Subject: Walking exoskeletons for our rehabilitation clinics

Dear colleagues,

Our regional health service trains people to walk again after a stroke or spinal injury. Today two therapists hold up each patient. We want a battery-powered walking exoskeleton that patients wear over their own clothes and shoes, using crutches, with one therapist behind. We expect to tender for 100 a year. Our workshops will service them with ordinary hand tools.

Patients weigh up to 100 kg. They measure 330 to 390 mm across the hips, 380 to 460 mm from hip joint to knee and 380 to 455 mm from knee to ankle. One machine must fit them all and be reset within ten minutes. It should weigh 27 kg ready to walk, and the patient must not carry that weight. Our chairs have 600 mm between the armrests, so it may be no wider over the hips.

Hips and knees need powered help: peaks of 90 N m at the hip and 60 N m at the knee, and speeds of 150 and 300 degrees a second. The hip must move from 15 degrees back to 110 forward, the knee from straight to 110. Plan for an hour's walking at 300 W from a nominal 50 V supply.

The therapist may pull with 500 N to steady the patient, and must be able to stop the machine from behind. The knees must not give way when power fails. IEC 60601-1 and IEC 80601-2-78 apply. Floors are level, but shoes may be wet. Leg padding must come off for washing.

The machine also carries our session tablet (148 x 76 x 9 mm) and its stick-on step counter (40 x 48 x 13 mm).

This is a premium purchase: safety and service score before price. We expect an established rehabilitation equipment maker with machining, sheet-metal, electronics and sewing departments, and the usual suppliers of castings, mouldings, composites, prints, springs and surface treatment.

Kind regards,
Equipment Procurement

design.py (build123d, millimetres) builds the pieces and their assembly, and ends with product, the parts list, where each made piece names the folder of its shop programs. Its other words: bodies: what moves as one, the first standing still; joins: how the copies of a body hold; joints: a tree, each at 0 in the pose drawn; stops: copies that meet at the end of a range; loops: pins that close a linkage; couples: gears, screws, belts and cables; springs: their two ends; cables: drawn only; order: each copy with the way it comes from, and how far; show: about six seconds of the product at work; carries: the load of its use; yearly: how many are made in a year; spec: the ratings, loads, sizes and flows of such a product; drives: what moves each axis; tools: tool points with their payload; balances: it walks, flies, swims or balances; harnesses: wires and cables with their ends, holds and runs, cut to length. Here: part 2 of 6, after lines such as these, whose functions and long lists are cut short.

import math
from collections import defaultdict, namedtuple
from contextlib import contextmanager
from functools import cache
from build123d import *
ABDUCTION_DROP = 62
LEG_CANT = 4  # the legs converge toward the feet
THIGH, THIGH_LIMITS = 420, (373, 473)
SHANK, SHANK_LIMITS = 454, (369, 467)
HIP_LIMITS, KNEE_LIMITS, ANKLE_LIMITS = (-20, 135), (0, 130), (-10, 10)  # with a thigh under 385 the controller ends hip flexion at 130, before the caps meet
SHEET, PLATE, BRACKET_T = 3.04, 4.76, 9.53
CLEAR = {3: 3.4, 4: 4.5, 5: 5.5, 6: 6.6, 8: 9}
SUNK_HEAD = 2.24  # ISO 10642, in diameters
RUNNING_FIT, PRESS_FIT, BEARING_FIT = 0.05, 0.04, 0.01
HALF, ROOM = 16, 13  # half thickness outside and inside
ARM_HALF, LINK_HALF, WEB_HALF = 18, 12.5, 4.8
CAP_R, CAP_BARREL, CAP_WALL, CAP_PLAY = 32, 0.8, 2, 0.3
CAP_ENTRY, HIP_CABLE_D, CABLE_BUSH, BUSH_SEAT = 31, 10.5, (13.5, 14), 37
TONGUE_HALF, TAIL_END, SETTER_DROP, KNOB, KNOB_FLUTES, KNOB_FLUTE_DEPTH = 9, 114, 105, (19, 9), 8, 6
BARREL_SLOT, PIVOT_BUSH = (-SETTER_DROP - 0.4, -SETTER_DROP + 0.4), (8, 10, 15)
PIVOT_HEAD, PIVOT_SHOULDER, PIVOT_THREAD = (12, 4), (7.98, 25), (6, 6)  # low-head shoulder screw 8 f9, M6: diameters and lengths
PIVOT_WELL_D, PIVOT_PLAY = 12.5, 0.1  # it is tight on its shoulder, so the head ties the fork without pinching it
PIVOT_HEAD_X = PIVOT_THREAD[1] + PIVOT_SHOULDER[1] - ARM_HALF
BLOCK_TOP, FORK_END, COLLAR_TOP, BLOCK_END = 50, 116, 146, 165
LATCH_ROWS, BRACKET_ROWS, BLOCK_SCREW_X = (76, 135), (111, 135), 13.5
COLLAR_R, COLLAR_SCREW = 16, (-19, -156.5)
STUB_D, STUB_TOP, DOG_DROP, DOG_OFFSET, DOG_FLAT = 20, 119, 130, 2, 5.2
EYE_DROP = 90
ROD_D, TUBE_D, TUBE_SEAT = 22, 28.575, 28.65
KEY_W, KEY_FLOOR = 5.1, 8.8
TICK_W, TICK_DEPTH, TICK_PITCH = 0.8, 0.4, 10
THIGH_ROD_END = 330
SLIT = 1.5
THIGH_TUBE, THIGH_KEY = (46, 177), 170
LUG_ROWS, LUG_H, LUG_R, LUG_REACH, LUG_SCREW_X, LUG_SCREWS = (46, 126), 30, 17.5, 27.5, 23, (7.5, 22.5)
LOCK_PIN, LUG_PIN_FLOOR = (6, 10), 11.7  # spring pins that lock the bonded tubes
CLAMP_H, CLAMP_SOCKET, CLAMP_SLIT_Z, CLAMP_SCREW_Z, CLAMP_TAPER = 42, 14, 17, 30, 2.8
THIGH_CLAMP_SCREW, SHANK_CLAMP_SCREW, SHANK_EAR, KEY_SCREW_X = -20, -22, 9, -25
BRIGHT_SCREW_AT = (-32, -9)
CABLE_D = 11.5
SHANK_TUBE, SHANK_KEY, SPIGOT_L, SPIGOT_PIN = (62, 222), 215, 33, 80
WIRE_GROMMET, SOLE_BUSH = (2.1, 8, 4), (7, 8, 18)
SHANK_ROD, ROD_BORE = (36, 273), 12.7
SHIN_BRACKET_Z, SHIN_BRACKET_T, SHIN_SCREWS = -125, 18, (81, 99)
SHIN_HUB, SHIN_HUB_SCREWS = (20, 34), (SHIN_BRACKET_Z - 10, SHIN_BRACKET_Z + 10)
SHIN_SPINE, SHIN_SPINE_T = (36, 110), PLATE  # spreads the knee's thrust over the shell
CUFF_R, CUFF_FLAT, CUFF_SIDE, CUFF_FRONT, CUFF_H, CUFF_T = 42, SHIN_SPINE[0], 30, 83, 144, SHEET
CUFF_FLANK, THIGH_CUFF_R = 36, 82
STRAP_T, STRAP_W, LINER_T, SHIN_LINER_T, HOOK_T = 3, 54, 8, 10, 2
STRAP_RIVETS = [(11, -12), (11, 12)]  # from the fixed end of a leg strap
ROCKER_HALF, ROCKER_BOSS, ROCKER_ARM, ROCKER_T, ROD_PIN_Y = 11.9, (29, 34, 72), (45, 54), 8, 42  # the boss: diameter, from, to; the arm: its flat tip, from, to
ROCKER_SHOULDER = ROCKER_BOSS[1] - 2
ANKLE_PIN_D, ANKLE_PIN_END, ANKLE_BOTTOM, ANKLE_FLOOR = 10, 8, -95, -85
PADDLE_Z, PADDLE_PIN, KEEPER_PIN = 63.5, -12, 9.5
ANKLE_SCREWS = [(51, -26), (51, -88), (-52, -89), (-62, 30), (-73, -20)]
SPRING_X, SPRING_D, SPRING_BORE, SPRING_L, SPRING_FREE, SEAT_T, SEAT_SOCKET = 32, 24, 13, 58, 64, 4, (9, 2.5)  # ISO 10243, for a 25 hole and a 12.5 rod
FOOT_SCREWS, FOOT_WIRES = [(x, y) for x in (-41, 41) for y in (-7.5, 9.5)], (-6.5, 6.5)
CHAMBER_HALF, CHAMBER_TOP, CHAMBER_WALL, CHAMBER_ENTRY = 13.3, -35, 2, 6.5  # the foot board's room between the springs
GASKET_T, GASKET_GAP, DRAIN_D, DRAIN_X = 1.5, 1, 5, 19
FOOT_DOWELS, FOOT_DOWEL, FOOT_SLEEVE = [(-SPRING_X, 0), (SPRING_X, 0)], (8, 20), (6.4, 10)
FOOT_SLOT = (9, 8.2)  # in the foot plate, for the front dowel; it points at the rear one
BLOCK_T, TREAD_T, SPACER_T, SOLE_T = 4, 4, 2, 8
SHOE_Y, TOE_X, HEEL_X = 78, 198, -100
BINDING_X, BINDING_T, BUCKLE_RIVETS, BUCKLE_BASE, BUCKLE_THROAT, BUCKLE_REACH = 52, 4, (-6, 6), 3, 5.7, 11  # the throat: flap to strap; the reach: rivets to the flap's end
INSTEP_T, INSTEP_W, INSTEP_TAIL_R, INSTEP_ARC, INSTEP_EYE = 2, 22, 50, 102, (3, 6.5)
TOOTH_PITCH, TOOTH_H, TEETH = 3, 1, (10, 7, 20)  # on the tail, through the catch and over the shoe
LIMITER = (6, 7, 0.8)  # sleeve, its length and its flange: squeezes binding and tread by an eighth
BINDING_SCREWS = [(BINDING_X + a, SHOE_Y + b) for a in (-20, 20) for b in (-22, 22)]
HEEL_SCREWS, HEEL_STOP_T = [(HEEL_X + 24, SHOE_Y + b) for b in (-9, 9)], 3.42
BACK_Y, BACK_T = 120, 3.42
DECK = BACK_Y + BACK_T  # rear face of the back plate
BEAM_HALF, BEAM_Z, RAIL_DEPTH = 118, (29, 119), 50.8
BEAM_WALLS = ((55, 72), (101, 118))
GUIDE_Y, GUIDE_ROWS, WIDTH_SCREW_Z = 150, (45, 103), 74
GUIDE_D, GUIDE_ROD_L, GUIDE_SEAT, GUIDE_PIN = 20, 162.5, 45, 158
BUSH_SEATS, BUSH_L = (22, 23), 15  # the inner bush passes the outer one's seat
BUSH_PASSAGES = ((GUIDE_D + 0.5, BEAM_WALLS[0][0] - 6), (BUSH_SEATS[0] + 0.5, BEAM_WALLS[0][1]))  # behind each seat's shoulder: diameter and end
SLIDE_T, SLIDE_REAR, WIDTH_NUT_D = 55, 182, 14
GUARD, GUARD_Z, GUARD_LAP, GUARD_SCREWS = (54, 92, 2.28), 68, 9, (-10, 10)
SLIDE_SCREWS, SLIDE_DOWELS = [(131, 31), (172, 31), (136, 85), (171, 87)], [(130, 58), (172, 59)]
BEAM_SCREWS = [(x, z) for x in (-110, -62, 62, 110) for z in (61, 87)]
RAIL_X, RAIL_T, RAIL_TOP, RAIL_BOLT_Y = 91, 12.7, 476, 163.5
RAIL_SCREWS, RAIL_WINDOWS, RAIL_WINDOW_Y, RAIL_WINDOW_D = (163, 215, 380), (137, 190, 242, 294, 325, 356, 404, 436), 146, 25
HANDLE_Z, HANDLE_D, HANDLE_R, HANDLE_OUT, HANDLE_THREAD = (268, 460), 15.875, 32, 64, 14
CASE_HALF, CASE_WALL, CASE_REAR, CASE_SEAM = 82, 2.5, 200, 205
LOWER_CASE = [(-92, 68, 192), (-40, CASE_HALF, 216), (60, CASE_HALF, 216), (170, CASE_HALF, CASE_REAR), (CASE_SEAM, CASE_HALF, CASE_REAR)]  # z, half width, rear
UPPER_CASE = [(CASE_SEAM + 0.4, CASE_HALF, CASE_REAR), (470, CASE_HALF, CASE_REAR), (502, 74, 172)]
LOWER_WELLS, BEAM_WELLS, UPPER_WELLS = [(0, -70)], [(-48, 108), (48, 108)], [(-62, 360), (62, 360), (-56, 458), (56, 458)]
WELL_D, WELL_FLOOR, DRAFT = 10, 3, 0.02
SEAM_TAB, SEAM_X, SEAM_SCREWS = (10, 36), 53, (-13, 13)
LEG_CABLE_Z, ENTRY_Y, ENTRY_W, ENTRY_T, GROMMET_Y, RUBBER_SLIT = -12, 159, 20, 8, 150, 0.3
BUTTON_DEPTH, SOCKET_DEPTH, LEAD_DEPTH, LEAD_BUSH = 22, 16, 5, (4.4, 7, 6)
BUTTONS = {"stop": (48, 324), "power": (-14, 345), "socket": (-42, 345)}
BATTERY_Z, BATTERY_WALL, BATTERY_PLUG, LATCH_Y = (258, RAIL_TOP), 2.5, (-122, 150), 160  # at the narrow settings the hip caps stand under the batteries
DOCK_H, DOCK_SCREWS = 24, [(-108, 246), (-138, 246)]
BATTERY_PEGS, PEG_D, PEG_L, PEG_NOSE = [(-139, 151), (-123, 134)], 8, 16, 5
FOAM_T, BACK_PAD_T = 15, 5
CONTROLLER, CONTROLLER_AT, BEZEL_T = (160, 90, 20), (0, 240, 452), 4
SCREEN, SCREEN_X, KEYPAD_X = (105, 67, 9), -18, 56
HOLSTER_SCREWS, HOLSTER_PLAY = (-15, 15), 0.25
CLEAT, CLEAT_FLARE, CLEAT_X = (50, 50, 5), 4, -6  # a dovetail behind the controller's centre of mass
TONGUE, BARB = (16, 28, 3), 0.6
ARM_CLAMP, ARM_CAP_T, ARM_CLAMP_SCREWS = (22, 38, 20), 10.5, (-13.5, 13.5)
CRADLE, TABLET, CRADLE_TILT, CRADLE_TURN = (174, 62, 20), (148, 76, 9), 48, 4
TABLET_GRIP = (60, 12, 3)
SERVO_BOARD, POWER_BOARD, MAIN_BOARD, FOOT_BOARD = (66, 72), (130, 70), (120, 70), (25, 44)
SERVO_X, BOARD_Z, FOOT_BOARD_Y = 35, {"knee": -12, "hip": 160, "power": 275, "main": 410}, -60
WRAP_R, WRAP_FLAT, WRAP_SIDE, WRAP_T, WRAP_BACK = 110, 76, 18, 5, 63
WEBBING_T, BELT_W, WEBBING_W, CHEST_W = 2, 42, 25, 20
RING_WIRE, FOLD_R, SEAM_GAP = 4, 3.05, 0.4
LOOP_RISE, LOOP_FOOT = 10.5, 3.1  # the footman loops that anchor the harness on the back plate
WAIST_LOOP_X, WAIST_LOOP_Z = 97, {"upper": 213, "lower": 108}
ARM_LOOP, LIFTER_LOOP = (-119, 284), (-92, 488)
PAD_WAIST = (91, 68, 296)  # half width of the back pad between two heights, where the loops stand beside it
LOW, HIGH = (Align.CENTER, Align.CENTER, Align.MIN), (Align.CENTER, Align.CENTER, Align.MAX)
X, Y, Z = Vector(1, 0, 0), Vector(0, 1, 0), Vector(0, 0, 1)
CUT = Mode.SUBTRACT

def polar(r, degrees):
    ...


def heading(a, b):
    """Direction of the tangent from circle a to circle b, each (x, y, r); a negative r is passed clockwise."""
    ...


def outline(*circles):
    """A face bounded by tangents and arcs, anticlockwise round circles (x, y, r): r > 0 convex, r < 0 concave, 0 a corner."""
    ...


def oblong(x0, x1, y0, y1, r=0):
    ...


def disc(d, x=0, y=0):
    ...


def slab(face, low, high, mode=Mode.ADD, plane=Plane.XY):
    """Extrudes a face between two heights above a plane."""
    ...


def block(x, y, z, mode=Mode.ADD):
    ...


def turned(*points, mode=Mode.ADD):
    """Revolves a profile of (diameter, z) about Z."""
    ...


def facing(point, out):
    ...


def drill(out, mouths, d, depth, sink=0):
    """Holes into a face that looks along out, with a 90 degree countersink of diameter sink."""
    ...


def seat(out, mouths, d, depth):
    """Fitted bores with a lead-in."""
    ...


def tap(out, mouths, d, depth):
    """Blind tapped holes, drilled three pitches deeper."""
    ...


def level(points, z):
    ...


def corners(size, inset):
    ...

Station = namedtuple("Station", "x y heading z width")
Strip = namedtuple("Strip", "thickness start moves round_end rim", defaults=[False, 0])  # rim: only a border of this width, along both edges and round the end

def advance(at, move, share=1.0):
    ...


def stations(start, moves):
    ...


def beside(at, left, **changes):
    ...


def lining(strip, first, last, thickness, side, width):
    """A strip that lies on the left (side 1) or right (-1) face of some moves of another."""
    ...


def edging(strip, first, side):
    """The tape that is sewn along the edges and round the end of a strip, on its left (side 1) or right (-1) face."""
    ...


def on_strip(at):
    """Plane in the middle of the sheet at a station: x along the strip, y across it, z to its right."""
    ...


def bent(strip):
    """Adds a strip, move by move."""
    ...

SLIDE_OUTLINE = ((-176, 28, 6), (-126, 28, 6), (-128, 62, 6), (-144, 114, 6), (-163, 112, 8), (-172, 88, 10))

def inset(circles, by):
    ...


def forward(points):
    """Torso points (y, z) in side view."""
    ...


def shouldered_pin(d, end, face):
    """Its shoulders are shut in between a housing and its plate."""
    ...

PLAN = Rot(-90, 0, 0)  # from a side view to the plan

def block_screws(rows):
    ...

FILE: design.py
@cache
def make_abduction_block_right():
    fork, (screw_x, screw_y) = TONGUE_HALF + 0.06, COLLAR_SCREW
    with BuildPart() as part:
        slab(oblong(-ARM_HALF, ARM_HALF, -COLLAR_TOP, -BLOCK_TOP), -LINK_HALF, LINK_HALF)
        fillet(part.edges().filter_by(Axis.Z).group_by(Axis.Y)[-1], 4)
        slab(oblong(-fork, fork, -FORK_END, 0, 3.5), -LINK_HALF, LINK_HALF, CUT)
        for s in (-1, 1):  # the fork's tips pass between the hip's plates
            block((-ARM_HALF, ARM_HALF), (-ABDUCTION_DROP, 0), sorted((s * (LINK_HALF - 1.5), s * LINK_HALF)), CUT)
        slab(outline((0, 0, COLLAR_R), *ear(COLLAR_R, screw_x - 8, LINK_HALF)), COLLAR_TOP, BLOCK_END, plane=Plane.XZ)
        seat(-Y, [(0, -BLOCK_END, 0)], STUB_D, BLOCK_END - STUB_TOP + 1)
        block((-40, 0), (-COLLAR_TOP - SLIT, -COLLAR_TOP), (-20, 20), CUT)
        block((-40, 0), (-BLOCK_END, -COLLAR_TOP), (-SLIT / 2, SLIT / 2), CUT)
        drill(Z, [(screw_x, screw_y, LINK_HALF)], CLEAR[8], LINK_HALF)
        drill(-Z, [(screw_x, screw_y, -LINK_HALF)], 8, LINK_HALF)
        drill(X, [(ARM_HALF, -ABDUCTION_DROP, 0)], PIVOT_WELL_D, ARM_HALF - PIVOT_HEAD_X + PIVOT_PLAY)
        seat(X, [(PIVOT_HEAD_X - PIVOT_PLAY, -ABDUCTION_DROP, 0)], PIVOT_BUSH[0], PIVOT_SHOULDER[1] - PIVOT_PLAY)
        drill(-X, [(-ARM_HALF, -ABDUCTION_DROP, 0)], *PIVOT_THREAD)
        drill(X, [(ARM_HALF, -EYE_DROP, 0)], 4, ARM_HALF)
        drill(X, [(ARM_HALF, -DOG_DROP, DOG_OFFSET)], 5, ARM_HALF - 3)
        tap(Z, level(block_screws(LATCH_ROWS), LINK_HALF), 4, 8.2)
        tap(-Z, level(block_screws(BRACKET_ROWS), -LINK_HALF), 4, 8.5)
    return part.part


def ear(r, end, half):
    """Outline of the slit ear behind a round collar."""
    blend = 5
    x = -math.sqrt((r + blend) ** 2 - (half + blend) ** 2) - 0.1
    return ((x, half + blend, -blend), (end + 3, half - 3, 3), (end + 3, 3 - half, 3), (x, -half - blend, -blend))


@cache
def make_latch_plate():
    top, bottom = LATCH_ROWS
    side = ((BLOCK_SCREW_X, -bottom, 4.5), (47, -SETTER_DROP, -35), (BLOCK_SCREW_X - 3.5, -top, 8))
    with BuildPart() as plate:
        slab(outline(*side, (0, -top + 6, 11), *[(-x, y, r) for x, y, r in reversed(side)]), 0, SHEET)
        slab(outline((0, -top + 6, 3.5), (0, -top - 14, 1.8)), 0, SHEET, CUT)
        drill(Z, level(block_screws(LATCH_ROWS), SHEET), CLEAR[4], SHEET)
        drill(Z, [(0, -SETTER_DROP, SHEET)], CLEAR[6], SHEET)
    return plate.part


@cache
def make_abduction_knob():
    """Screwed and bonded on the end of the abduction screw, which it keeps from moving along."""
    d, height = KNOB
    with BuildPart() as knob:
        turned((6, 0), (d, 0), (d, height - 1), (d - 2, height), (6, height))
        with Locations((0, 0, height)), PolarLocations(d / 2 + 2.2, KNOB_FLUTES):
            Cylinder(3.5, KNOB_FLUTE_DEPTH, align=HIGH, mode=CUT)
    return knob.part


def rod_features(key_ends, first_tick):
    """The closed keyway behind a telescope rod, and the scale on its front."""
    slab(outline(*[(0, z, KEY_W / 2) for z in key_ends]), -ROD_D, -KEY_FLOOR, CUT, Plane.YZ)
    for z in tick_heights(first_tick):
        block((ROD_D / 2 - TICK_DEPTH, ROD_D), (-ROD_D, ROD_D), (z - TICK_W / 2, z + TICK_W / 2), CUT)


def tick_heights(first):
    return [first + k * TICK_PITCH for k in range(10)]


THIGH_KEYWAY = [THIGH_KEY - length for length in THIGH_LIMITS]
SHANK_KEYWAY = [length - SHANK_KEY for length in SHANK_LIMITS]
THIGH_SCALE = THIGH_TUBE[1] - CLAMP_SOCKET + CLAMP_H - THIGH_LIMITS[1]
SHANK_SCALE = SHANK_LIMITS[0] - SHANK_TUBE[1] + CLAMP_SOCKET - CLAMP_H


@cache
def make_thigh_rod():
    d, stub = ROD_D - RUNNING_FIT, STUB_D - 0.04
    with BuildPart() as rod:
        turned((0, -THIGH_ROD_END), (d - 2, -THIGH_ROD_END), (d, 1 - THIGH_ROD_END), (d, -BLOCK_END), (stub, -BLOCK_END), (stub, -STUB_TOP - 1), (stub - 2, -STUB_TOP), (0, -STUB_TOP))
        block((DOG_FLAT, ROD_D), (-ROD_D, ROD_D), (-DOG_DROP - KEY_W / 2, -DOG_DROP + KEY_W / 2), CUT)  # the dog screw ends the rotation on this flat
        rod_features(THIGH_KEYWAY, THIGH_SCALE)
    return rod.part


@cache
def make_shank_rod():
    d, (low, high) = ROD_D - RUNNING_FIT, SHANK_ROD
    with BuildPart() as rod:
        turned((ROD_BORE, low), (d - 1, low), (d, low + 0.5), (d, high - 1), (d - 2, high), (ROD_BORE, high))
        rod_features(SHANK_KEYWAY, SHANK_SCALE)
        drill(-X, [(-d / 2, 0, ROD_PIN_Y)], 5.1, d / 2)
    return rod.part


def telescope_tube(low, high, key):
    slab(disc(TUBE_D), low, high)
    seat(Z, [(0, 0, high)], ROD_D, high - low)
    seat(-Z, [(0, 0, low)], ROD_D, high - low)
    drill(-X, [(-TUBE_D / 2, 0, key)], CLEAR[5], TUBE_D / 2)


@cache
def make_thigh_tube():
    with BuildPart() as tube:
        telescope_tube(*THIGH_TUBE, THIGH_KEY)
        drill(X, [(TUBE_D / 2, 0, row + LUG_H / 2) for row in LUG_ROWS], LOCK_PIN[0], TUBE_D / 2 - LUG_PIN_FLOOR)
    return tube.part


@cache
def make_shank_tube():
    with BuildPart() as tube:
        telescope_tube(-SHANK_TUBE[1], -SHANK_TUBE[0], -SHANK_KEY)
        drill(Y, [(0, TUBE_D / 2, -SPIGOT_PIN)], LOCK_PIN[0], TUBE_D)
        drill(Y, [(0, TUBE_D / 2, z) for z in SHIN_HUB_SCREWS], 5.1, TUBE_D)  # through both walls, so that one tube serves either leg
    return tube.part


@cache
def make_tube_lug():
    with BuildPart() as lug:
        slab(outline((0, 0, LUG_R), (13.6, -ROOM - 5, -5), (LUG_REACH - 1, 1 - ROOM, 1), (LUG_REACH - 1, ROOM - 1, 1), (13.6, ROOM + 5, -5)), 0, LUG_H)
        seat(Z, [(0, 0, LUG_H)], TUBE_SEAT, LUG_H)
        for s in (-1, 1):
            tap(Y * s, [(LUG_SCREW_X, s * ROOM, z) for z in LUG_SCREWS], 5, 8.5)
        seat(X, [(LUG_REACH, 0, LUG_H / 2)], LOCK_PIN[0], LUG_REACH)
    return lug.part


def clamp_features(screw_x, half, thread):
    """A socket for the tube, with the screw that keys the rod, and above it a slit collar that squeezes the rod."""
    seat(-Z, [(0, 0, 0)], TUBE_SEAT, CLAMP_SOCKET)
    seat(Z, [(0, 0, CLAMP_H)], ROD_D, CLAMP_H)
    block((-60, 0), (-30, 30), (CLAMP_SLIT_Z, CLAMP_SLIT_Z + SLIT), CUT)
    block((-60, 0), (-SLIT / 2, SLIT / 2), (CLAMP_SLIT_Z, CLAMP_H), CUT)
    drill(-Y, [(screw_x, -half, CLAMP_SCREW_Z)], CLEAR[thread], half)
    drill(Y, [(screw_x, half, CLAMP_SCREW_Z)], thread, half)
    drill(-X, [(KEY_SCREW_X, 0, CLAMP_SOCKET / 2)], 5, 15)
    drill(X, [(KEY_SCREW_X, 0, CLAMP_SOCKET / 2)], CLEAR[5], 15)


@cache
def make_thigh_clamp_right():
    with BuildPart() as clamp:
        slab(outline((0, 0, LUG_R), (-34, LUG_R - 4, 4), (-34, 4 - LUG_R, 4)), 0, CLAMP_H)
        clamp_features(THIGH_CLAMP_SCREW, LUG_R, 6)
        drill(-Y, [(THIGH_CLAMP_SCREW, -LUG_R, CLAMP_SCREW_Z)], 11, 6)
        tap(Z, [(*BRIGHT_SCREW_AT, CLAMP_H)], 5, 9.5)
    return clamp.part


@cache
def make_shank_clamp():
    with BuildPart() as clamp:
        slab(outline((0, 0, LUG_R), *ear(LUG_R, SHANK_CLAMP_SCREW - 7, SHANK_EAR)), 0, CLAMP_H)
        chamfer(clamp.faces().sort_by(Axis.Z)[-1].edges(), CLAMP_TAPER)
        clamp_features(SHANK_CLAMP_SCREW, SHANK_EAR, 5)
    return clamp.part


THIGH_BRACKET = Strip(BRACKET_T, Station(-46, LINK_HALF + BRACKET_T / 2, 0, -114, 54), [(62, 0), (32, 50), (6, 0), (37, 0, -137, 58), (THIGH_CUFF_R, 40, -160, 54), (20, 0, -166)])
THIGH_PAD, THIGH_HOOKS = lining(THIGH_BRACKET, 2, 6, LINER_T, 1, 62), lining(THIGH_BRACKET, 4, 6, HOOK_T, -1, 50)


def thigh_strap():
    """From the bracket's rear tab round the thigh and onto the hook tape on the bracket's front, from where the tail stands off."""
    start = beside(THIGH_BRACKET.start._replace(x=-23), (BRACKET_T + STRAP_T) / 2)._replace(heading=180, width=STRAP_W)
    behind = [(22, 0), (18, -60, -123), (10, 0, -128), (90, -30, -150), (31, 0, -166), (72, -90, -204)]
    last, tip = stations(start, behind)[-1], stations(THIGH_BRACKET.start, THIGH_BRACKET.moves)[-1]
    out = (BRACKET_T + STRAP_T) / 2 + HOOK_T
    in_front = [(66, -90, -186), (last.y - 66 - tip.y + 20, 0, -174), (THIGH_CUFF_R + out, -13, -168), (30, 43, -168), (42, 0, -170)]
    return Strip(STRAP_T, start, [*behind, (tip.x + out - 66 - last.x, 0, -206), *in_front], True)


THIGH_STRAP = thigh_strap()
SHIN_SHELL = Strip(CUFF_T, Station(CUFF_FRONT - CUFF_R - CUFF_FLANK, CUFF_SIDE, 0, SHIN_BRACKET_Z + 2, CUFF_H), [(CUFF_FLANK, 0), (CUFF_R, 90), (CUFF_FLAT, 0), (CUFF_R, 90), (CUFF_FLANK, 0)])
SHIN_LINER = lining(SHIN_SHELL, 0, 5, SHIN_LINER_T, 1, CUFF_H + 12)
SHIN_HOOKS, SHIN_HOOK_ROWS = lining(SHIN_SHELL, 2, 5, HOOK_T, -1, 50), (36, -38)


def shin_strap(behind, front, tail, tail_length):
    """From the shell's outer side round the calf and onto the hook tape on the shell's inner side and front; the first three arguments are heights."""
    r = CUFF_R + (CUFF_T + STRAP_T) / 2
    start = Station(CUFF_FRONT - CUFF_R - 10, CUFF_SIDE + CUFF_R - r, 180, behind, STRAP_W)
    return Strip(STRAP_T, start, [(28, 0), (r, -90), (CUFF_FLAT + HOOK_T, 0), (r, -90), (38, 0), (r + HOOK_T, -90, front), (CUFF_FLAT, 0), (r, -10), (tail_length, 0, tail)], True)


UPPER_SHIN_STRAP, LOWER_SHIN_STRAP = shin_strap(-90, -87, -77, 67), shin_strap(-148, -165, -168, 47)
THIGH_EDGING, UPPER_SHIN_EDGING, LOWER_SHIN_EDGING = edging(THIGH_STRAP, 2, 1), edging(UPPER_SHIN_STRAP, 1, 1), edging(LOWER_SHIN_STRAP, 1, 1)


def strap_rivets(strap, depth):
    """Places of the rivets in a leg strap's fixed end, at a depth inward from its middle."""
    return [(strap.start.x - along, strap.start.y + depth, strap.start.z + up) for along, up in STRAP_RIVETS]


def make_leg_strap(strap):
    with BuildPart() as piece:
        bent(strap)
        drill(Y, strap_rivets(strap, STRAP_T / 2), 4, STRAP_T)
    return piece.part


@cache
def make_thigh_bracket_right():
    with BuildPart() as bracket:
        bent(THIGH_BRACKET)
        drill(-Y, [(x, LINK_HALF, z) for x, z in block_screws(BRACKET_ROWS)], CLEAR[4], BRACKET_T)
        drill(-Y, [(0, LINK_HALF, -SETTER_DROP)], CLEAR[6], BRACKET_T)
        drill(Y, strap_rivets(THIGH_STRAP, -STRAP_T / 2), 4.1, BRACKET_T)
    return bracket.part


@cache
def make_shin_shell():
    with BuildPart() as shell:  # its flanks take the pull of the straps
        bent(SHIN_SHELL)
        drill(X, [(CUFF_FRONT + CUFF_T / 2, y, SHIN_BRACKET_Z) for y in SHIN_SCREWS], CLEAR[5], CUFF_T)
        for strap in (UPPER_SHIN_STRAP, LOWER_SHIN_STRAP):  # through both flanks, so that one shell serves either leg
            drill(-Y, strap_rivets(strap, STRAP_T / 2), 4.1, 2 * CUFF_R + CUFF_FLAT + CUFF_T)
    return shell.part


@cache
def make_shin_spine():
    with BuildPart() as spine:
        slab(centred(SHIN_SPINE, 8), 0, SHIN_SPINE_T)
        drill(Z, [(y - sum(SHIN_SCREWS) / 2, 0, SHIN_SPINE_T) for y in SHIN_SCREWS], CLEAR[5], SHIN_SPINE_T, 5 * SUNK_HEAD)
    return spine.part


@cache
def make_shin_bracket():
    seat_x, thick, block_t, (hub, height) = CUFF_FRONT + CUFF_T / 2, 11.5, 15, SHIN_HUB
    near, far = CUFF_SIDE + CUFF_R, CUFF_SIDE + CUFF_R + CUFF_FLAT
    tip = ((seat_x + thick + 7, near - 6, -7), (seat_x + block_t - 2, near + 2, 2), (seat_x + block_t - 4, far - 4, 4), (seat_x, far, 0))  # a block that backs the shell's whole flat
    with BuildPart() as bracket:
        slab(outline((0, 0, hub), (seat_x + thick - 60, 62, 60), *tip, (seat_x - 50, 64, -50)), -SHIN_BRACKET_T / 2, SHIN_BRACKET_T / 2)
        slab(disc(2 * hub), -height / 2, height / 2)
        seat(Z, [(0, 0, height / 2)], TUBE_SEAT, height)
        tap(-X, [(seat_x, y, 0) for y in SHIN_SCREWS], 5, 10)
        drill(-Y, [(0, -hub, z - SHIN_BRACKET_Z) for z in SHIN_HUB_SCREWS], 5, hub / 2)
    return bracket.part


# ---------------------------------------------------------------- ankle and foot

ANKLE_OUTLINE = ((51, ANKLE_BOTTOM + 3, 3), (48, -12, 6), (12, 8, 10), (-60, 34, 6), (-72, -20, 6), (-52, ANKLE_BOTTOM + 4, 4))
ANKLE_STOP = (Rot(0, 0, ANKLE_LIMITS[0]) * Pos(ROCKER_ARM[0], -ROCKER_T)).position.Y  # the rocker's tips land flat on the walls
CHAMBER_ROOF, GASKET_FOOT = CHAMBER_TOP + WIRE_GROMMET[2], ANKLE_FLOOR - 3
FOOT_BOARD_HOLES = [(0, s * (FOOT_BOARD[1] / 2 - 4)) for s in (-1, 1)]

SHOE = ((HEEL_X + 44, SHOE_Y, 44), (118, SHOE_Y, 57), (TOE_X - 42, SHOE_Y + 3, 42), (118, SHOE_Y, 57))
SOLE_OUTLINE = (SHOE[0], (-68, 20, -12), (-48, -10, 8), (46, -10, 8), (84, 2, -20), *SHOE[1:])


@cache
def make_ankle_housing_right():
    """Two open, drained wells for the springs, and between them a closed chamber for the board."""
    r, wall = 3.3, CHAMBER_HALF + CHAMBER_WALL
    well = ((wall - r, CHAMBER_ROOF - r, -r), (wall + r, ANKLE_FLOOR + r, r), (48 - r, ANKLE_FLOOR + r, r), (48, 60, 0))
    with BuildPart() as housing:
        slab(outline(*ANKLE_OUTLINE), -ROOM - PLATE, ROOM)
        slab(outline(*well, *[(-x, y, radius) for x, y, radius in reversed(well)]), -ROOM, ROOM, CUT)
        slab(oblong(-57, 80, ANKLE_STOP, 60, r), -ROOM, ROOM, CUT)
        slab(oblong(-CHAMBER_HALF, CHAMBER_HALF, ANKLE_FLOOR, CHAMBER_TOP, r), -ROOM, ROOM, CUT)
        slab(oblong(-48, 48, GASKET_FOOT - CAP_PLAY, 60, r), ROOM - GASKET_GAP, ROOM, CUT)
        drill(Y, [(0, CHAMBER_ROOF, CHAMBER_ENTRY)], *WIRE_GROMMET[1:])
        drill(Z, [(s * DRAIN_X, ANKLE_FLOOR + 3, -ROOM) for s in (-1, 1)], DRAIN_D, PLATE)
        drill(Z, [(0, 0, -ROOM)], ANKLE_PIN_END, PLATE)
        drill(Z, [(x, y + FOOT_BOARD_Y, -ROOM) for x, y in FOOT_BOARD_HOLES], 3, PLATE)
        tap(Z, level(ANKLE_SCREWS, ROOM), 3, 8)
        drill(-Y, [(x, ANKLE_BOTTOM, -y) for x, y in FOOT_SCREWS], 6, ANKLE_FLOOR - ANKLE_BOTTOM)
        seat(-Y, [(x, ANKLE_BOTTOM, -y) for x, y in FOOT_DOWELS], FOOT_DOWEL[0], ANKLE_FLOOR - ANKLE_BOTTOM)
        drill(-Y, [(x, ANKLE_BOTTOM, 5) for x in FOOT_WIRES], SOLE_BUSH[1], ANKLE_FLOOR - ANKLE_BOTTOM)
    return housing.part


@cache
def make_ankle_plate_right():
    with BuildPart() as plate:
        slab(outline(*ANKLE_OUTLINE), ROOM, ROOM + PLATE)
        drill(Z, [(0, 0, ROOM + PLATE)], ANKLE_PIN_END, PLATE)
        drill(Z, level(ANKLE_SCREWS, ROOM + PLATE), CLEAR[3], PLATE)
    return plate.part


@cache
def make_chamber_gasket():
    """Closed-cell foam on the ankle plate, which squeezes it by a third on the chamber's walls."""
    half = CHAMBER_HALF + CHAMBER_WALL
    with BuildPart() as gasket:
        slab(oblong(-half, half, GASKET_FOOT, CHAMBER_ROOF, 3.3), 0, GASKET_T)
    return gasket.part


ROD_IN_ROCKER = Pos(0, ROD_PIN_Y) * Rot(LEG_CANT, 0, 0) * Pos(0, -ROD_PIN_Y)


@cache
def make_ankle_rocker_right():
    (boss, low, top), (heel, toe) = ROCKER_BOSS, ROCKER_ARM
    tip = (toe, (toe - heel) * math.tan(math.radians(ANKLE_LIMITS[1])) - ROCKER_T, 0)
    side = ((17, -ROCKER_T - 6, -6), (heel, -ROCKER_T, 0), tip, (heel, ROCKER_T - 4, 4), (boss / 2 + 6.5, ROCKER_T + 6, -6), (boss / 2 + 0.5, low, 0))
    with BuildPart() as rocker:
        slab(outline((0, 0, 13), *side, *[(-x, y, r) for x, y, r in reversed(side)]), -ROCKER_HALF, ROCKER_HALF)
        slab(disc(2 * boss), ROCKER_SHOULDER, top, CUT, Plane(ROD_IN_ROCKER * PLAN))
        slab(disc(boss), ROCKER_SHOULDER, top, plane=Plane(ROD_IN_ROCKER * PLAN))
        for s in (-1, 1):
            block((-boss, boss), (0, low), sorted((s * ROCKER_HALF, s * boss)), CUT)
            slab(oblong(-60, 60, -20, 22) - disc(20), *sorted((s * ROCKER_T, s * ROCKER_HALF)), CUT)
        drill(Z, [(0, 0, ROCKER_HALF)], ANKLE_PIN_D + 2, 2 * ROCKER_HALF)
        drill(Z, [(0, 17, ROCKER_T)], WIRE_GROMMET[1], 2 * ROCKER_T)  # the foot's wires leave the rod here
        up, mouth = Plane(ROD_IN_ROCKER).y_dir, (ROD_IN_ROCKER * Pos(0, top)).position
        seat(up, [mouth], ROD_D, top - SHANK_ROD[0])
        drill(up, [mouth], 7, top - 17)
        drill(-X, [(-boss / 2, ROD_PIN_Y, 0)], 5, 10)
        drill(-Y, [(s * SPRING_X, -ROCKER_T, 0) for s in (-1, 1)], 8, 2 * ROCKER_T)
    return rocker.part


@cache
def make_ankle_pin():
    return shouldered_pin(ANKLE_PIN_D, ANKLE_PIN_END, ROOM + PLATE - 0.26)


@cache
def make_ankle_adjuster():
    """Sets the preload of the front spring, and with it the foot's rest angle; its origin is its tip."""
    with BuildPart() as screw:
        turned((0, 0), (5, 0), (8, 1.5), (8, 31.5), (6.2, 31.5), (6.2, 34), (10, 34), (10, 48), (6, 48), (6, 59.5), (5, 60), (0, 60))
        drill(Y, [(0, 3, PADDLE_Z + PADDLE_PIN)], 2.5, 6)
        drill(Y, [(0, 4, KEEPER_PIN)], 2.5, 8)  # this pin meets the rocker before the spring can leave its seat
    return screw.part


@cache
def make_adjuster_paddle():
    with BuildPart() as paddle:
        turned((0, -6), (28, -6), (31, -4.5), (31, 4.5), (28, 6), (0, 6))
        for s in (-1, 1):
            drill(Z * s, [(0, 0, s * 6)], 20, 1.5)
        drill(-Y, [(0, -15.5, 0)], 6.1, 13)
        drill(Z, [(0, PADDLE_PIN, 6)], 2.5, 12)
    return paddle.part


@cache
def make_spring_seat():
    pilot = SPRING_BORE - 0.8
    with BuildPart() as cup:
        turned((0, 0), (SPRING_D - 2, 0), (SPRING_D - 2, SEAT_T), (pilot, SEAT_T), (pilot, SEAT_T + 4), (pilot - 2, SEAT_T + 5), (0, SEAT_T + 5))
        drill(-Z, [(0, 0, 0)], *SEAT_SOCKET)
    return cup.part


@cache
def make_ankle_spring(length):
    return make_ring(SPRING_BORE, SPRING_D, length)


def foot_holes(z, depth, for_screws):
    drill(Z, level(FOOT_SCREWS, z), for_screws, depth)
    drill(Z, level(FOOT_DOWELS, z), FOOT_DOWEL[0], depth)
    drill(Z, [(x, -5, z) for x in FOOT_WIRES], SOLE_BUSH[1], depth)


@cache
def make_ankle_block():
    with BuildPart() as rubber:
        slab(oblong(-52, 51, -ROOM - PLATE, ROOM + PLATE, 3), -BLOCK_T / 2, BLOCK_T / 2)
        foot_holes(BLOCK_T / 2, BLOCK_T, FOOT_SLEEVE[1])
    return rubber.part


@cache
def make_foot_plate():
    (x, y), (length, width) = FOOT_DOWELS[1], FOOT_SLOT
    with BuildPart() as plate:
        slab(outline(*SOLE_OUTLINE), -PLATE / 2, PLATE / 2)
        foot_holes(PLATE / 2, PLATE, CLEAR[6])
        slab(outline(*[(x + s * (length - width) / 2, y, width / 2) for s in (-1, 1)]), -PLATE / 2, PLATE / 2, CUT)
        drill(Z, level(BINDING_SCREWS + HEEL_SCREWS, PLATE / 2), 4, PLATE)
    return plate.part


def sensor_shape(pad_x, wire_x, play, low, high, mode):
    """A round force pad with a flat tail that ends under the ankle."""
    slab(disc(44 + 2 * play, pad_x, SHOE_Y), low, high, mode)
    slab(outline((wire_x, -5, 4 + play), (wire_x, 22, 4 + play)), low, high, mode)
    slab(outline((wire_x, 22, 4 + play), (pad_x, SHOE_Y - 16, 4 + play)), low, high, mode)


SENSORS = {"heel": (-48, FOOT_WIRES[0]), "toe": (130, FOOT_WIRES[1])}


def sole_layer(thickness, windows):
    with BuildPart() as layer:
        slab(outline(*SOLE_OUTLINE), -thickness / 2, thickness / 2)
        drill(Z, level(FOOT_SCREWS, thickness / 2), 12, thickness)
        for sensor in windows:
            sensor_shape(*sensor, 0.5, -thickness, thickness, CUT)
    return layer.part


@cache
def make_sole():
    return sole_layer(SOLE_T, [])


@cache
def make_sole_spacer():
    return sole_layer(SPACER_T, SENSORS.values())


@cache
def make_tread():
    with BuildPart() as tread:
        slab(outline(*inset(SHOE, 2)), -TREAD_T / 2, TREAD_T / 2)
        slab(oblong(HEEL_X - 10, HEEL_X + 34, SHOE_Y - 18, SHOE_Y + 18, 2), -TREAD_T, TREAD_T, CUT)
        drill(Z, level(BINDING_SCREWS, TREAD_T / 2), LIMITER[0], TREAD_T)
    return tread.part


TOE_BUMPER = Strip(3, Station(*tuple(Vector(SHOE[2][:2]) + polar(SHOE[2][2] + 1.5, -55))[:2], 35, 0, 12), [(SHOE[2][2] + 1.5, 115)])


# The heel stop is drawn from the side, the binding and its strap from the front.
HEEL_STOP = Strip(HEEL_STOP_T, Station(32, HEEL_STOP_T / 2, 180, 0, 32), [(17, 0), (15, -90), (41, 0)], True)
FLAP = [(12, 90), (36, 0, 0, 92), (70, 30, 11, 62), (16, 0, 14, 44)]


def binding():
    half = 36
    tip = stations(Station(half, BINDING_T / 2, 0, 0, 92), FLAP)[-1]
    down = [(16, 0, 11, 62), (70, 30, 0, 92), (36, 0), (12, 90)]
    return Strip(BINDING_T, tip._replace(x=-tip.x, heading=-tip.heading), [*down, (2 * half, 0), *FLAP])


BINDING = binding()


FLAP_EDGING = edging(BINDING, 6, -1)
FLAP_END = beside(stations(BINDING.start, BINDING.moves)[-1], -BINDING_T / 2, width=INSTEP_W)
CATCH = on_strip(advance(FLAP_END, (-BUCKLE_REACH, 0)))  # where catch and lever buckle are riveted to their flaps


def instep_strap():
    """From its tail through the catch on the inner flap and over the shoe to the lever buckle's bail."""
    top = beside(FLAP_END, -BUCKLE_THROAT - INSTEP_T / 2)
    tail, run, _ = (count * TOOTH_PITCH for count in TEETH)
    droop, crown = math.degrees(tail / INSTEP_TAIL_R), top.x / math.sin(math.radians(top.heading))
    start = advance(advance(top, (-run, 0)), (INSTEP_TAIL_R, droop), -1)
    return Strip(INSTEP_T, start, [(INSTEP_TAIL_R, droop), (run, 0), (crown, INSTEP_ARC)])


INSTEP_STRAP = instep_strap()
INSTEP_END = stations(INSTEP_STRAP.start, INSTEP_STRAP.moves)[-1]


@cache
def make_heel_stop():
    with BuildPart() as stop:
        bent(HEEL_STOP)
        drill(Y, [(x - HEEL_X, HEEL_STOP_T, y - SHOE_Y) for x, y in HEEL_SCREWS], CLEAR[4], HEEL_STOP_T, 4 * SUNK_HEAD)
    return stop.part


@cache
def make_binding():
    with BuildPart() as saddle:
        bent(BINDING)
        drill(Y, [(y - SHOE_Y, BINDING_T, x - BINDING_X) for x, y in BINDING_SCREWS], LIMITER[0], BINDING_T)
        for s in (-1, 1):
            drill((s * CATCH.z_dir.X, CATCH.z_dir.Y, 0), [(s * CATCH.origin.X, CATCH.origin.Y, CATCH.origin.Z + across) for across in BUCKLE_RIVETS], 4, BINDING_T)
    return saddle.part


# ---------------------------------------------------------------- torso

REAR = Plane(origin=(0, DECK, 0), x_dir=(-1, 0, 0), z_dir=(0, 1, 0))  # the back plate seen from behind
RAIL_REAR = DECK + RAIL_DEPTH
BACK_SIDE = ((52, -76, 18), (74, -42, 10), (94, 12, -10), (110, 32, 8), (130, 180, -12), (138, 210, 12), (125, 440, 25), (100, 485, 22))
BATTERY_SECTION = ((-165, DECK + 5.5, 5), (-104, DECK + 4.5, 4), (-106, 184, 6), (-128, 170, 20), (-158, 152, 12))


def both_sides(points):
    return [(s * x, z) for x, z in points for s in (-1, 1)]


def back_outline():
    return outline(*BACK_SIDE, *[(-x, y, r) for x, y, r in reversed(BACK_SIDE)])


def board_places():
    """Each board on the back plate: its size and its middle, seen from behind."""
    servos = {f"{side} {joint}": (SERVO_BOARD, (s * SERVO_X, BOARD_Z[joint])) for side, s in (("right", 1), ("left", -1)) for joint in ("hip", "knee")}
    return {**servos, "power": (POWER_BOARD, (0, BOARD_Z["power"])), "main": (MAIN_BOARD, (0, BOARD_Z["main"]))}


BACK_M6 = BEAM_SCREWS + both_sides([(RAIL_X, z) for z in RAIL_SCREWS + HANDLE_Z])
BACK_M4 = both_sides(DOCK_SCREWS)


def loop_holes(width):
    return [s * (width / 2 + 9) for s in (-1, 1)]


LOOP_SCREWS = both_sides([(WAIST_LOOP_X, z + up) for z in WAIST_LOOP_Z.values() for up in loop_holes(BELT_W)]
                         + [(x + across, z) for x, z in (ARM_LOOP, LIFTER_LOOP) for across in loop_holes(WEBBING_W)])


@cache
def make_back_plate():
    with BuildPart() as plate:
        slab(back_outline(), -BACK_T, 0)
        for s in (-1, 1):
            slab(outline((s * 122, 318, 16), (s * 122, 425, 16)), -BACK_T, 0, CUT)
        drill(Z, level(BACK_M6, 0), CLEAR[6], BACK_T)
        drill(Z, level(BACK_M4, 0), CLEAR[4], BACK_T)
        drill(Z, level(LOOP_SCREWS, 0), 4, BACK_T)
        drill(Z, level(LOWER_WELLS + UPPER_WELLS, 0), 3, BACK_T)
        drill(Z, [(x + a, y + b, 0) for size, (x, y) in board_places().values() for a, b in corners(size, 4)], 3, BACK_T)
    return plate.part


def cushion_layer(thickness):
    half, low, high = PAD_WAIST
    slab(back_outline(), 0, thickness)
    for s in (-1, 1):
        slab(oblong(*sorted((s * half, s * 2 * half)), low, high, 6), 0, thickness, CUT)


@cache
def make_back_foam():
    with BuildPart() as foam:
        cushion_layer(FOAM_T)
        for x, y in BACK_M6:  # room for the screw heads
            slab(outline((x, y + 8, 14), (x * 1.2, y + 8, 14)) if abs(x) == 110 else disc(12, x, y), 0, FOAM_T, CUT)
        for x, y in both_sides([LIFTER_LOOP]):
            slab(oblong(*sorted((x - math.copysign(28, x), 2 * x)), y - 8, y + 40, 4), 0, FOAM_T, CUT)
    return foam.part


@cache
def make_back_pad():
    with BuildPart() as pad:
        cushion_layer(BACK_PAD_T)
    return pad.part


@cache
def make_pelvis_beam():
    (inner, outer), (low, high), y = BEAM_WALLS, BEAM_Z, GUIDE_Y - DECK
    with BuildPart() as beam:
        slab(oblong(-BEAM_HALF, BEAM_HALF, low, high, 2), 0, RAIL_DEPTH)
        slab(oblong(-inner[0], inner[0], low + 3.5, high - 3.5, 5), 0, RAIL_DEPTH - 4.8, CUT)
        for s in (-1, 1):
            slab(oblong(*sorted((s * inner[1], s * outer[0])), low + 3.5, high - 3.5, 5), 0, RAIL_DEPTH - 4.8, CUT)
            for (_, far), d, (passage, end) in zip(BEAM_WALLS, BUSH_SEATS, BUSH_PASSAGES):
                mouths = [(s * far, z, y) for z in GUIDE_ROWS]
                drill(X * s, mouths, d, BUSH_L, d + 0.5)
                drill(X * s, mouths, passage, far - end)
            drill(X * s, [(s * BEAM_HALF, WIDTH_SCREW_Z, y)], 10, BEAM_HALF - inner[0])
            seat(X * s, [(s * BEAM_HALF, WIDTH_SCREW_Z, y)], WIDTH_NUT_D, BEAM_HALF - outer[0])
        tap(-Z, level(BEAM_SCREWS, 0), 6, 10.5)
        drill(Z, level(BEAM_WELLS, RAIL_DEPTH), 3, 5)
        drill(Y, [(s * RAIL_X, high, RAIL_BOLT_Y - DECK) for s in (-1, 1)], CLEAR[6], 4)
        drill(-Y, [(s * RAIL_X, low, RAIL_BOLT_Y - DECK) for s in (-1, 1)], 10.5, 4)  # for the rail screws and their key
    return beam.part


@cache
def make_slide_block_right():
    """In side view; its outer face, which carries the hip drive, is at Z = 0."""
    with BuildPart() as slide:
        slab(outline(*SLIDE_OUTLINE), -SLIDE_T, 0)
        seat(-Z, [(-GUIDE_Y, z, -SLIDE_T) for z in GUIDE_ROWS], GUIDE_D, GUIDE_SEAT)
        drill(Z, [(-GUIDE_Y, WIDTH_SCREW_Z, 0)], 23, SLIDE_T)
        tap(Z, level(forward(SLIDE_SCREWS), 0), 6, 13)
        seat(Z, level(forward(SLIDE_DOWELS), 0), 6, 10)
        drill(Z, level(forward(SLIDE_DOWELS), 0), 5.8, 12)
        tap(-X, [(-SLIDE_REAR, GUARD_Z + up, GUARD_LAP - SLIDE_T) for up in GUARD_SCREWS], 4, 9)
    return slide.part


@cache
def make_slide_guard():
    """Keeps fingers out of the gap between slide and beam; its screws stand on X = 0."""
    width, height, thickness = GUARD
    with BuildPart() as guard:
        slab(oblong(-GUARD_LAP, width - GUARD_LAP, -height / 2, height / 2, 4), 0, thickness)
        drill(Z, [(0, up, thickness) for up in GUARD_SCREWS], CLEAR[4], thickness)
    return guard.part


@cache
def make_guide_rod():
    d = GUIDE_D - 0.04
    with BuildPart() as rod:
        turned((ROD_BORE, 0), (d - 2, 0), (d, 1), (d, GUIDE_ROD_L - 1), (d - 2, GUIDE_ROD_L), (ROD_BORE, GUIDE_ROD_L))
        drill(X, [(d / 2, 0, GUIDE_PIN)], 4, d)
    return rod.part


@cache
def make_spine_rail():
    with BuildPart() as rail:
        block((-RAIL_T / 2, RAIL_T / 2), (DECK, RAIL_REAR), (BEAM_Z[1], RAIL_TOP))
        drill(X, [(RAIL_T / 2, RAIL_WINDOW_Y, z) for z in RAIL_WINDOWS], RAIL_WINDOW_D, RAIL_T)
        tap(-Y, [(0, DECK, z) for z in RAIL_SCREWS], 6, 10.5)
        drill(-Y, [(0, DECK, z) for z in HANDLE_Z], CLEAR[6], RAIL_DEPTH)
        tap(-Z, [(0, RAIL_BOLT_Y, BEAM_Z[1])], 6, 12)
        tap(Z, [(0, LATCH_Y, RAIL_TOP)], 5, 7.5)
    return rail.part


@cache
def make_handle():
    low, high = HANDLE_Z
    with BuildPart() as handle:
        with BuildLine(Plane.YZ):
            FilletPolyline((0, low), (HANDLE_OUT, low), (HANDLE_OUT, high), (0, high), radius=HANDLE_R)
        with BuildSketch(Plane.XZ):
            with Locations((0, low)):
                Circle(HANDLE_D / 2)
        sweep()
        tap(-Y, [(0, 0, z) for z in HANDLE_Z], 6, HANDLE_THREAD)
    return handle.part


def cover_form(rows, wall=0, ends=(0, 0)):
    """The solid under a cover's skin, through rows (z, half width, rear), with draft toward the rear; ends: how far each end is set in."""
    def section(z, half, rear):
        r, half, rear = 22 - wall, half - wall, rear - wall
        corner = half - r - DRAFT * (rear - DECK)
        return Pos(0, 0, z) * outline((-half, DECK - wall, 0), (half, DECK - wall, 0), (corner, rear - r, r), (-corner, rear - r, r))

    with BuildPart(mode=Mode.PRIVATE) as form:
        loft([section(*row) for row in rows], ruled=True)
        for (z, *_), inward, set_in in zip((rows[0], rows[-1]), (1, -1), ends):
            if set_in or not wall:
                lean = DRAFT / 2 if abs(z - CASE_SEAM) < 1 else DRAFT
                split(bisect_by=Plane(origin=(0, DECK, z + inward * (set_in + 0.05)), z_dir=(0, -lean, inward)))
    return form.part


def back_cover(rows, ends, wells):
    """A moulded tub, open toward the back plate and at the seam; its screws stand in wells (x, y of the floor, z)."""
    skin = cover_form(rows)
    add(skin)
    add(cover_form(rows, CASE_WALL, ends), mode=CUT)
    for r, floor, mode in ((WELL_D / 2 + 2, 0, Mode.ADD), (WELL_D / 2, WELL_FLOOR, CUT)):
        with Locations(*[facing((x, y + floor, z), Y) for x, y, z in wells]):
            Cone(r, r + 100 * DRAFT, 100, align=LOW, mode=mode)
    add(skin, mode=Mode.INTERSECT)
    drill(-Y, wells, CLEAR[3] + 0.2, WELL_FLOOR)


def side_notch(z, width, depth):
    r = width / 2
    slab(outline((DECK, z - r - 1, 0), (DECK + depth - r, z, r), (DECK, z + r + 1, 0)), -100, 100, CUT, Plane.YZ)


def seam_screws(up):
    return [(s * SEAM_X, CASE_REAR, CASE_SEAM + up) for s in (-1, 1)]


COVER_WELLS = {"Lower cover": [(x, y, z) for y, wells in ((DECK, LOWER_WELLS), (RAIL_REAR, BEAM_WELLS)) for x, z in wells], "Upper cover": [(x, DECK, z) for x, z in UPPER_WELLS]}


@cache
def make_lower_cover():
    low, high = BEAM_Z
    with BuildPart() as cover:
        back_cover(LOWER_CASE, (CASE_WALL, 0), COVER_WELLS["Lower cover"])
        for s in (-1, 1):
            slab(outline((DECK, low - 2, 0), (RAIL_REAR - 0.5, low + 0.5, 1), (RAIL_REAR - 0.5, high - 0.5, 1), (DECK, high + 2, 0)), *sorted((s * 70, s * 100)), CUT, Plane.YZ)
        side_notch(LEG_CABLE_Z, ENTRY_W, ENTRY_Y - DECK + ENTRY_W / 2)
        for z in RAIL_WINDOWS[:2]:
            side_notch(z, 16, 38)
        drill(Y, seam_screws(SEAM_SCREWS[0]), CLEAR[3] + 0.2, CASE_WALL)
    return cover.part


@cache
def make_cable_entry():
    """Fills the lower cover's notch and grips the leg cable; drawn from the side, on the back plate."""
    r, height = ENTRY_W / 2, ENTRY_Y - DECK
    with BuildPart() as entry:
        slab(outline((0, -r - 1, 0), (height, 0, r), (0, r + 1, 0)), -ENTRY_T / 2, ENTRY_T / 2)
        drill(Z, [(height, 0, ENTRY_T / 2)], CABLE_D, ENTRY_T)
        block((0, height), (-RUBBER_SLIT / 2, RUBBER_SLIT / 2), (-ENTRY_T, ENTRY_T), CUT)
    return entry.part


@cache
def make_grommet():
    """Plugs a window of the rail and grips the hip cable."""
    with BuildPart() as grommet:
        slab(disc(RAIL_WINDOW_D), -ENTRY_T / 2, ENTRY_T / 2)
        drill(Z, [(GROMMET_Y - RAIL_WINDOW_Y, 0, ENTRY_T / 2)], HIP_CABLE_D, ENTRY_T)
        block((-RAIL_WINDOW_D, 0), (-RUBBER_SLIT / 2, RUBBER_SLIT / 2), (-ENTRY_T, ENTRY_T), CUT)
    return grommet.part


@cache
def make_upper_cover():
    with BuildPart() as cover:
        back_cover(UPPER_CASE, (0, CASE_WALL), COVER_WELLS["Upper cover"])
        for k in range(-5, 6):  # cooling slots
            slab(outline((9 * k, 222, 2), (9 * k, 300, 2)), 60, 90, CUT, REAR)
        drill(Y, [(x, CASE_REAR, z) for x, z in BUTTONS.values()], 16.2, CASE_WALL)
        drill(Y, [(x, CASE_REAR, CONTROLLER_AT[2] - 15) for x in HOLSTER_SCREWS], CLEAR[4], CASE_WALL)
        drill(Y, seam_screws(SEAM_SCREWS[1]), CLEAR[3] + 0.2, CASE_WALL)
    return cover.part


@cache
def make_seam_tab():
    """Ties the free edges of the two covers together."""
    with BuildPart() as tab:
        slab(centred(SEAM_TAB, 2), 0, SHEET)
        drill(Z, [(0, up, SHEET) for up in SEAM_SCREWS], 3, SHEET)
    return tab.part


@cache
def make_battery_case_right():
    (low, high), (x, y) = BATTERY_Z, BATTERY_PLUG
    with BuildPart() as case:
        slab(outline(*BATTERY_SECTION), low, high)
        fillet(case.faces().sort_by(Axis.Z)[0].edges(), 3.5)
        slab(outline(*inset(BATTERY_SECTION, BATTERY_WALL)), low + 3, high, CUT)
        block((x - 8.5, x + 8.5), (y - 4.7, y + 4.7), (low, low + 3), CUT)
        for peg in BATTERY_PEGS:  # they lead the plug in and take knocks off it
            slab(disc(PEG_D, *peg), low - PEG_L + PEG_NOSE, low)
            with Locations((*peg, low - PEG_L)):
                Cone((PEG_D - PEG_NOSE) / 2, PEG_D / 2, PEG_NOSE, align=LOW)
    return case.part


@cache
def make_battery_lid_right():
    top = BATTERY_Z[1]
    with BuildPart() as lid:
        slab(outline(*BATTERY_SECTION), top, top + 4)
        fillet(lid.faces().sort_by(Axis.Z)[-1].edges(), 2)
        slab(oblong(-110, -RAIL_X + 7, LATCH_Y - 10, LATCH_Y + 10, 4), top, top + 4)
        slab(outline(*inset(BATTERY_SECTION, BATTERY_WALL + 0.2)), top - 3, top)
        drill(Z, [(-RAIL_X, LATCH_Y, top + 4)], CLEAR[5], 4)
    return lid.part


@cache
def make_battery_dock_right():
    top, (x, y) = BATTERY_Z[0], BATTERY_PLUG
    with BuildPart() as dock:
        slab(oblong(-146, -100, DECK, 168, 3), top - DOCK_H, top)
        block((x - 10.1, x + 10.1), (y - 6.1, y + 6.1), (top - 16, top), CUT)
        block((x - 8, x + 8), (y - 4.5, y + 4.5), (top - DOCK_H, top), CUT)
        drill(-Y, [(a, DECK, z) for a, z in DOCK_SCREWS], 5, 9)
        drill(Z, level(BATTERY_PEGS, top), PEG_D + 0.6, DOCK_H, PEG_D + 4)
    return dock.part


# ---------------------------------------------------------------- controller and tablet holder


def centred(size, r, shrink=0):
    return oblong(shrink - size[0] / 2, size[0] / 2 - shrink, shrink - size[1] / 2, size[1] / 2 - shrink, r)


def dovetail(play):
    """Section of the controller's cleat, in the XZ plane."""
    half, depth = CLEAT[0] / 2 + play, CLEAT[2] + play
    return Pos(CLEAT_X, 0) * outline((half, 0, 0), (-half, 0, 0), (-half - CLEAT_FLARE * depth / CLEAT[2], -depth, 0), (half + CLEAT_FLARE * depth / CLEAT[2], -depth, 0))


@cache
def make_controller_case():
    depth = CONTROLLER[2]
    with BuildPart() as case:
        slab(centred(CONTROLLER, 9), 0, depth)
        fillet(case.faces().sort_by(Axis.Z)[0].edges(), 4)
        slab(dovetail(0), -CLEAT[1] / 2, CLEAT[1] / 2, plane=Plane.XZ)
        for s in (-1, 1):  # lead-in
            corner = Vector(CLEAT_X + s * (CLEAT[0] / 2 + CLEAT_FLARE), -CLEAT[1] / 2)
            slab(Face(Wire.make_polygon([corner, corner + Y * 10, corner - X * s * 6])), -CLEAT[2], 0, CUT)
        slab(centred(CONTROLLER, 6.5, 2.5), 3, depth, CUT)
        for x, y in corners(CONTROLLER, 6.5):
            slab(disc(8, x, y), 3, depth)
        drill(Z, level(corners(CONTROLLER, 6.5), depth), 2.3, 10)
        drill(-Y, [(SCREEN_X, -CONTROLLER[1] / 2, depth - LEAD_DEPTH)], LEAD_BUSH[1], 4)
    return case.part


@cache
def make_controller_bezel():
    with BuildPart() as bezel:
        slab(centred(CONTROLLER, 9), 0, BEZEL_T)
        fillet(bezel.faces().sort_by(Axis.Z)[-1].edges(), 2)
        slab(Pos(SCREEN_X, 0) * centred(SCREEN, 1, 4), 0, BEZEL_T, CUT)
        drill(Z, level(corners(CONTROLLER, 6.5), BEZEL_T), 3.2, BEZEL_T)
        drill(Z, [(KEYPAD_X, 0, BEZEL_T)], 8, BEZEL_T)
    return bezel.part


@cache
def make_holster():
    """Stands on the upper cover. The controller's cleat slides down its channel onto the floor, and a tongue clicks over it; a pull of 15 N frees it."""
    (width, length, thick), end, floor = TONGUE, CLEAT[1] / 2, CLEAT[2] + HOLSTER_PLAY
    stand, wall, top, crest = CASE_REAR - CONTROLLER_AT[1], floor + thick, end + 5, BARB + HOLSTER_PLAY
    with BuildPart() as holster:
        slab(oblong(-24, 24, -28, -2, 5), stand, -wall)
        slab(oblong(CLEAT_X - 36, CLEAT_X + 36, -top, top, 4), -wall, 0)
        slab(dovetail(HOLSTER_PLAY), -top, end, CUT, Plane.XZ)
        slab(outline((end - HOLSTER_PLAY, -floor, 0), (top, -floor, 0), (end + 2 * BARB, crest - floor, 0), (end + BARB, crest - floor, 0)), CLEAT_X - width / 2, CLEAT_X + width / 2, plane=Plane.YZ)
        for s in (-1, 1):
            slab(outline(*[(CLEAT_X + s * (width / 2 + 1), y, 1) for y in (top - length, top + 1)]), -wall, 0, CUT)
        slab(oblong(-9, 9, -25, -5, 3), stand, -wall, CUT)
        drill(-Z, [(x, -15, stand) for x in HOLSTER_SCREWS], 5, 9)
    return holster.part


def arm_clamp_half(length):
    """One jaw round the handle, whose axis is Z."""
    slab(oblong(0.4, length, -ARM_CLAMP[1] / 2, ARM_CLAMP[1] / 2, 1), -ARM_CLAMP[2] / 2, ARM_CLAMP[2] / 2)
    slab(disc(HANDLE_D), -ARM_CLAMP[2], ARM_CLAMP[2], CUT)


@cache
def make_arm_clamp():
    with BuildPart() as clamp:
        arm_clamp_half(ARM_CLAMP[0])
        drill(X, [(ARM_CLAMP[0], 0, 0)], 10, ARM_CLAMP[0])  # M10 x 1, the gooseneck's stud
        tap(-X, [(0.4, y, 0) for y in ARM_CLAMP_SCREWS], 4, 10.5)
    return clamp.part


@cache
def make_arm_clamp_cap():
    with BuildPart() as cap:
        arm_clamp_half(ARM_CAP_T)
        drill(X, [(ARM_CAP_T, y, 0) for y in ARM_CLAMP_SCREWS], CLEAR[4], ARM_CAP_T)
        drill(X, [(ARM_CAP_T, y, 0) for y in ARM_CLAMP_SCREWS], 8, 4)
    return cap.part


@cache
def make_tablet_cradle():
    """Its origin is the shoulder of the gooseneck's upper stud."""
    width, height, depth = CRADLE
    with BuildPart() as cradle:
        slab(oblong(-width / 2, width / 2, -height + 14, 14, 12), -depth + 10, 10, plane=CRADLE_PLANE)
        fillet(cradle.edges(), 3)
        turned((0, 0), (19, 0), (21, 12), (27, 16), (27, 34), (20, 44), (0, 44))
        slab(oblong(-TABLET[0] / 2 - 0.5, TABLET[0] / 2 + 0.5, 0, 30), -2.3, TABLET[2] - 2, CUT, CRADLE_PLANE)
        slab(oblong(-TABLET_GRIP[0] / 2 - 1, TABLET_GRIP[0] / 2 + 1, 0, 30), -4, 0, CUT, CRADLE_PLANE)
        for s in (-1, 1):
            slab(oblong(s * 46 - 12, s * 46 + 12, -26, -6, 2), -depth, 0, CUT, CRADLE_PLANE)
        drill(-Z, [(0, 0, 0)], 12, 12)
    return cradle.part


@cache
def make_tablet_grip():
    """Foam that the tablet squeezes by a third."""
    with BuildPart() as grip:
        Box(*TABLET_GRIP, align=LOW)
    return grip.part

CRADLE_PLANE = Plane(Pos(0, -6, 52) * Rot(CRADLE_TILT, 0, 0) * Plane(origin=(0, 0, 0), x_dir=(-1, 0, 0), z_dir=(0, 1, 0)).location)


# ---------------------------------------------------------------- torso textiles

def round_waist(layer, side, behind, z, width):
    """Start of a band round the waist, some degrees behind the wearer's right (side -1) or left (1) flank."""
    at = polar(WRAP_R + layer, behind)
    return Station(side * (WRAP_FLAT / 2 + at.X), at.Y, -90 + side * behind, z, width)


def fold(side, lap, room=0):
    """Moves that take webbing round a bar on its left (side 1) or right (-1), and lay it back on itself; room: for a bar that lies askew."""
    slant = (2 * FOLD_R * math.cos(math.pi / 4) - WEBBING_T - SEAM_GAP) * math.sqrt(2)
    bight = [(FOLD_R, side * 180), (room, 0), (FOLD_R, side * 45)] if room else [(FOLD_R, side * 225)]
    return [*bight, (slant, 0), (FOLD_R, -side * 45), (lap, 0)]


def eyed(start, eye, moves):
    """Webbing that begins with a sewn eye; eye: its fold, seen backward from the start."""
    tip = stations(start._replace(heading=start.heading + 180), eye)[-1]
    return Strip(WEBBING_T, tip._replace(heading=tip.heading - 180), [(run, -turn) for run, turn in reversed(eye)] + moves)


def tangent_length(a, b):
    return math.sqrt(math.dist(a[:2], b[:2]) ** 2 - (a[2] - b[2]) ** 2)


WRAP_WING = Strip(WRAP_T, round_waist(0, -1, WRAP_BACK, 175, 200), [(WRAP_R, WRAP_BACK, 166, 216), (WRAP_SIDE, 0, 152, 190), (WRAP_R, 45, 138, 184)])


def belly_pad():
    """Closes the wrap in front: sewn to the right wing, it swings open to let the wearer in, and is tucked under the left one."""
    r, step = WRAP_R - WRAP_T, WRAP_T * math.sqrt(2)
    start = beside(advance(stations(WRAP_WING.start, WRAP_WING.moves)[2], (WRAP_R, 15)), WRAP_T, z=146, width=180)
    return Strip(WRAP_T, start, [(r, 30, 139, 178), (step, 0, 138), (r, 45, 127, 170), (WRAP_FLAT - 2 * WRAP_T, 0), (r, 45, 138, 178), (step, 0, 139), (r, 30, 146, 180)])


BELLY_PAD = belly_pad()


def belly_piping(width=6):
    edge, piping = stations(BELLY_PAD.start, BELLY_PAD.moves)[2:6], lining(BELLY_PAD, 2, 5, STRAP_T, -1, width)
    first, *heights = [at.z + (width - at.width) / 2 for at in edge]
    return piping._replace(start=piping.start._replace(z=first), moves=[(*move[:2], z) for move, z in zip(piping.moves, heights)])


BELLY_PIPING = belly_piping()


def waist_strap(side, row, z_flank, z_front, run, z_end, beyond=0, layer=1):
    """From its loop on the back plate over a wing and across the belly pad to its pull ring; beyond: degrees on round the other side."""
    out = (WRAP_T + WEBBING_T) / 2
    r = WRAP_R + out
    bar, flank = (side * WAIST_LOOP_X, BACK_Y - LOOP_RISE, side * FOLD_R), (side * WRAP_FLAT / 2, 0, -side * r)
    behind, reach = side * (heading(bar, flank) + 90), tangent_length(bar, flank)
    start = advance(round_waist(out, side, behind, WAIST_LOOP_Z[row], BELT_W), (-reach, 0))
    moves = [(reach, 0), (r, -side * behind, z_flank), (WRAP_SIDE + (layer - 1) * WEBBING_T, 0), (r, -side * 90, z_front), (run, 0, z_end)]
    return eyed(start, fold(-side, reach - 4), moves + [(r, -side * beyond), (6, 0)] * bool(beyond) + fold(side, 12))
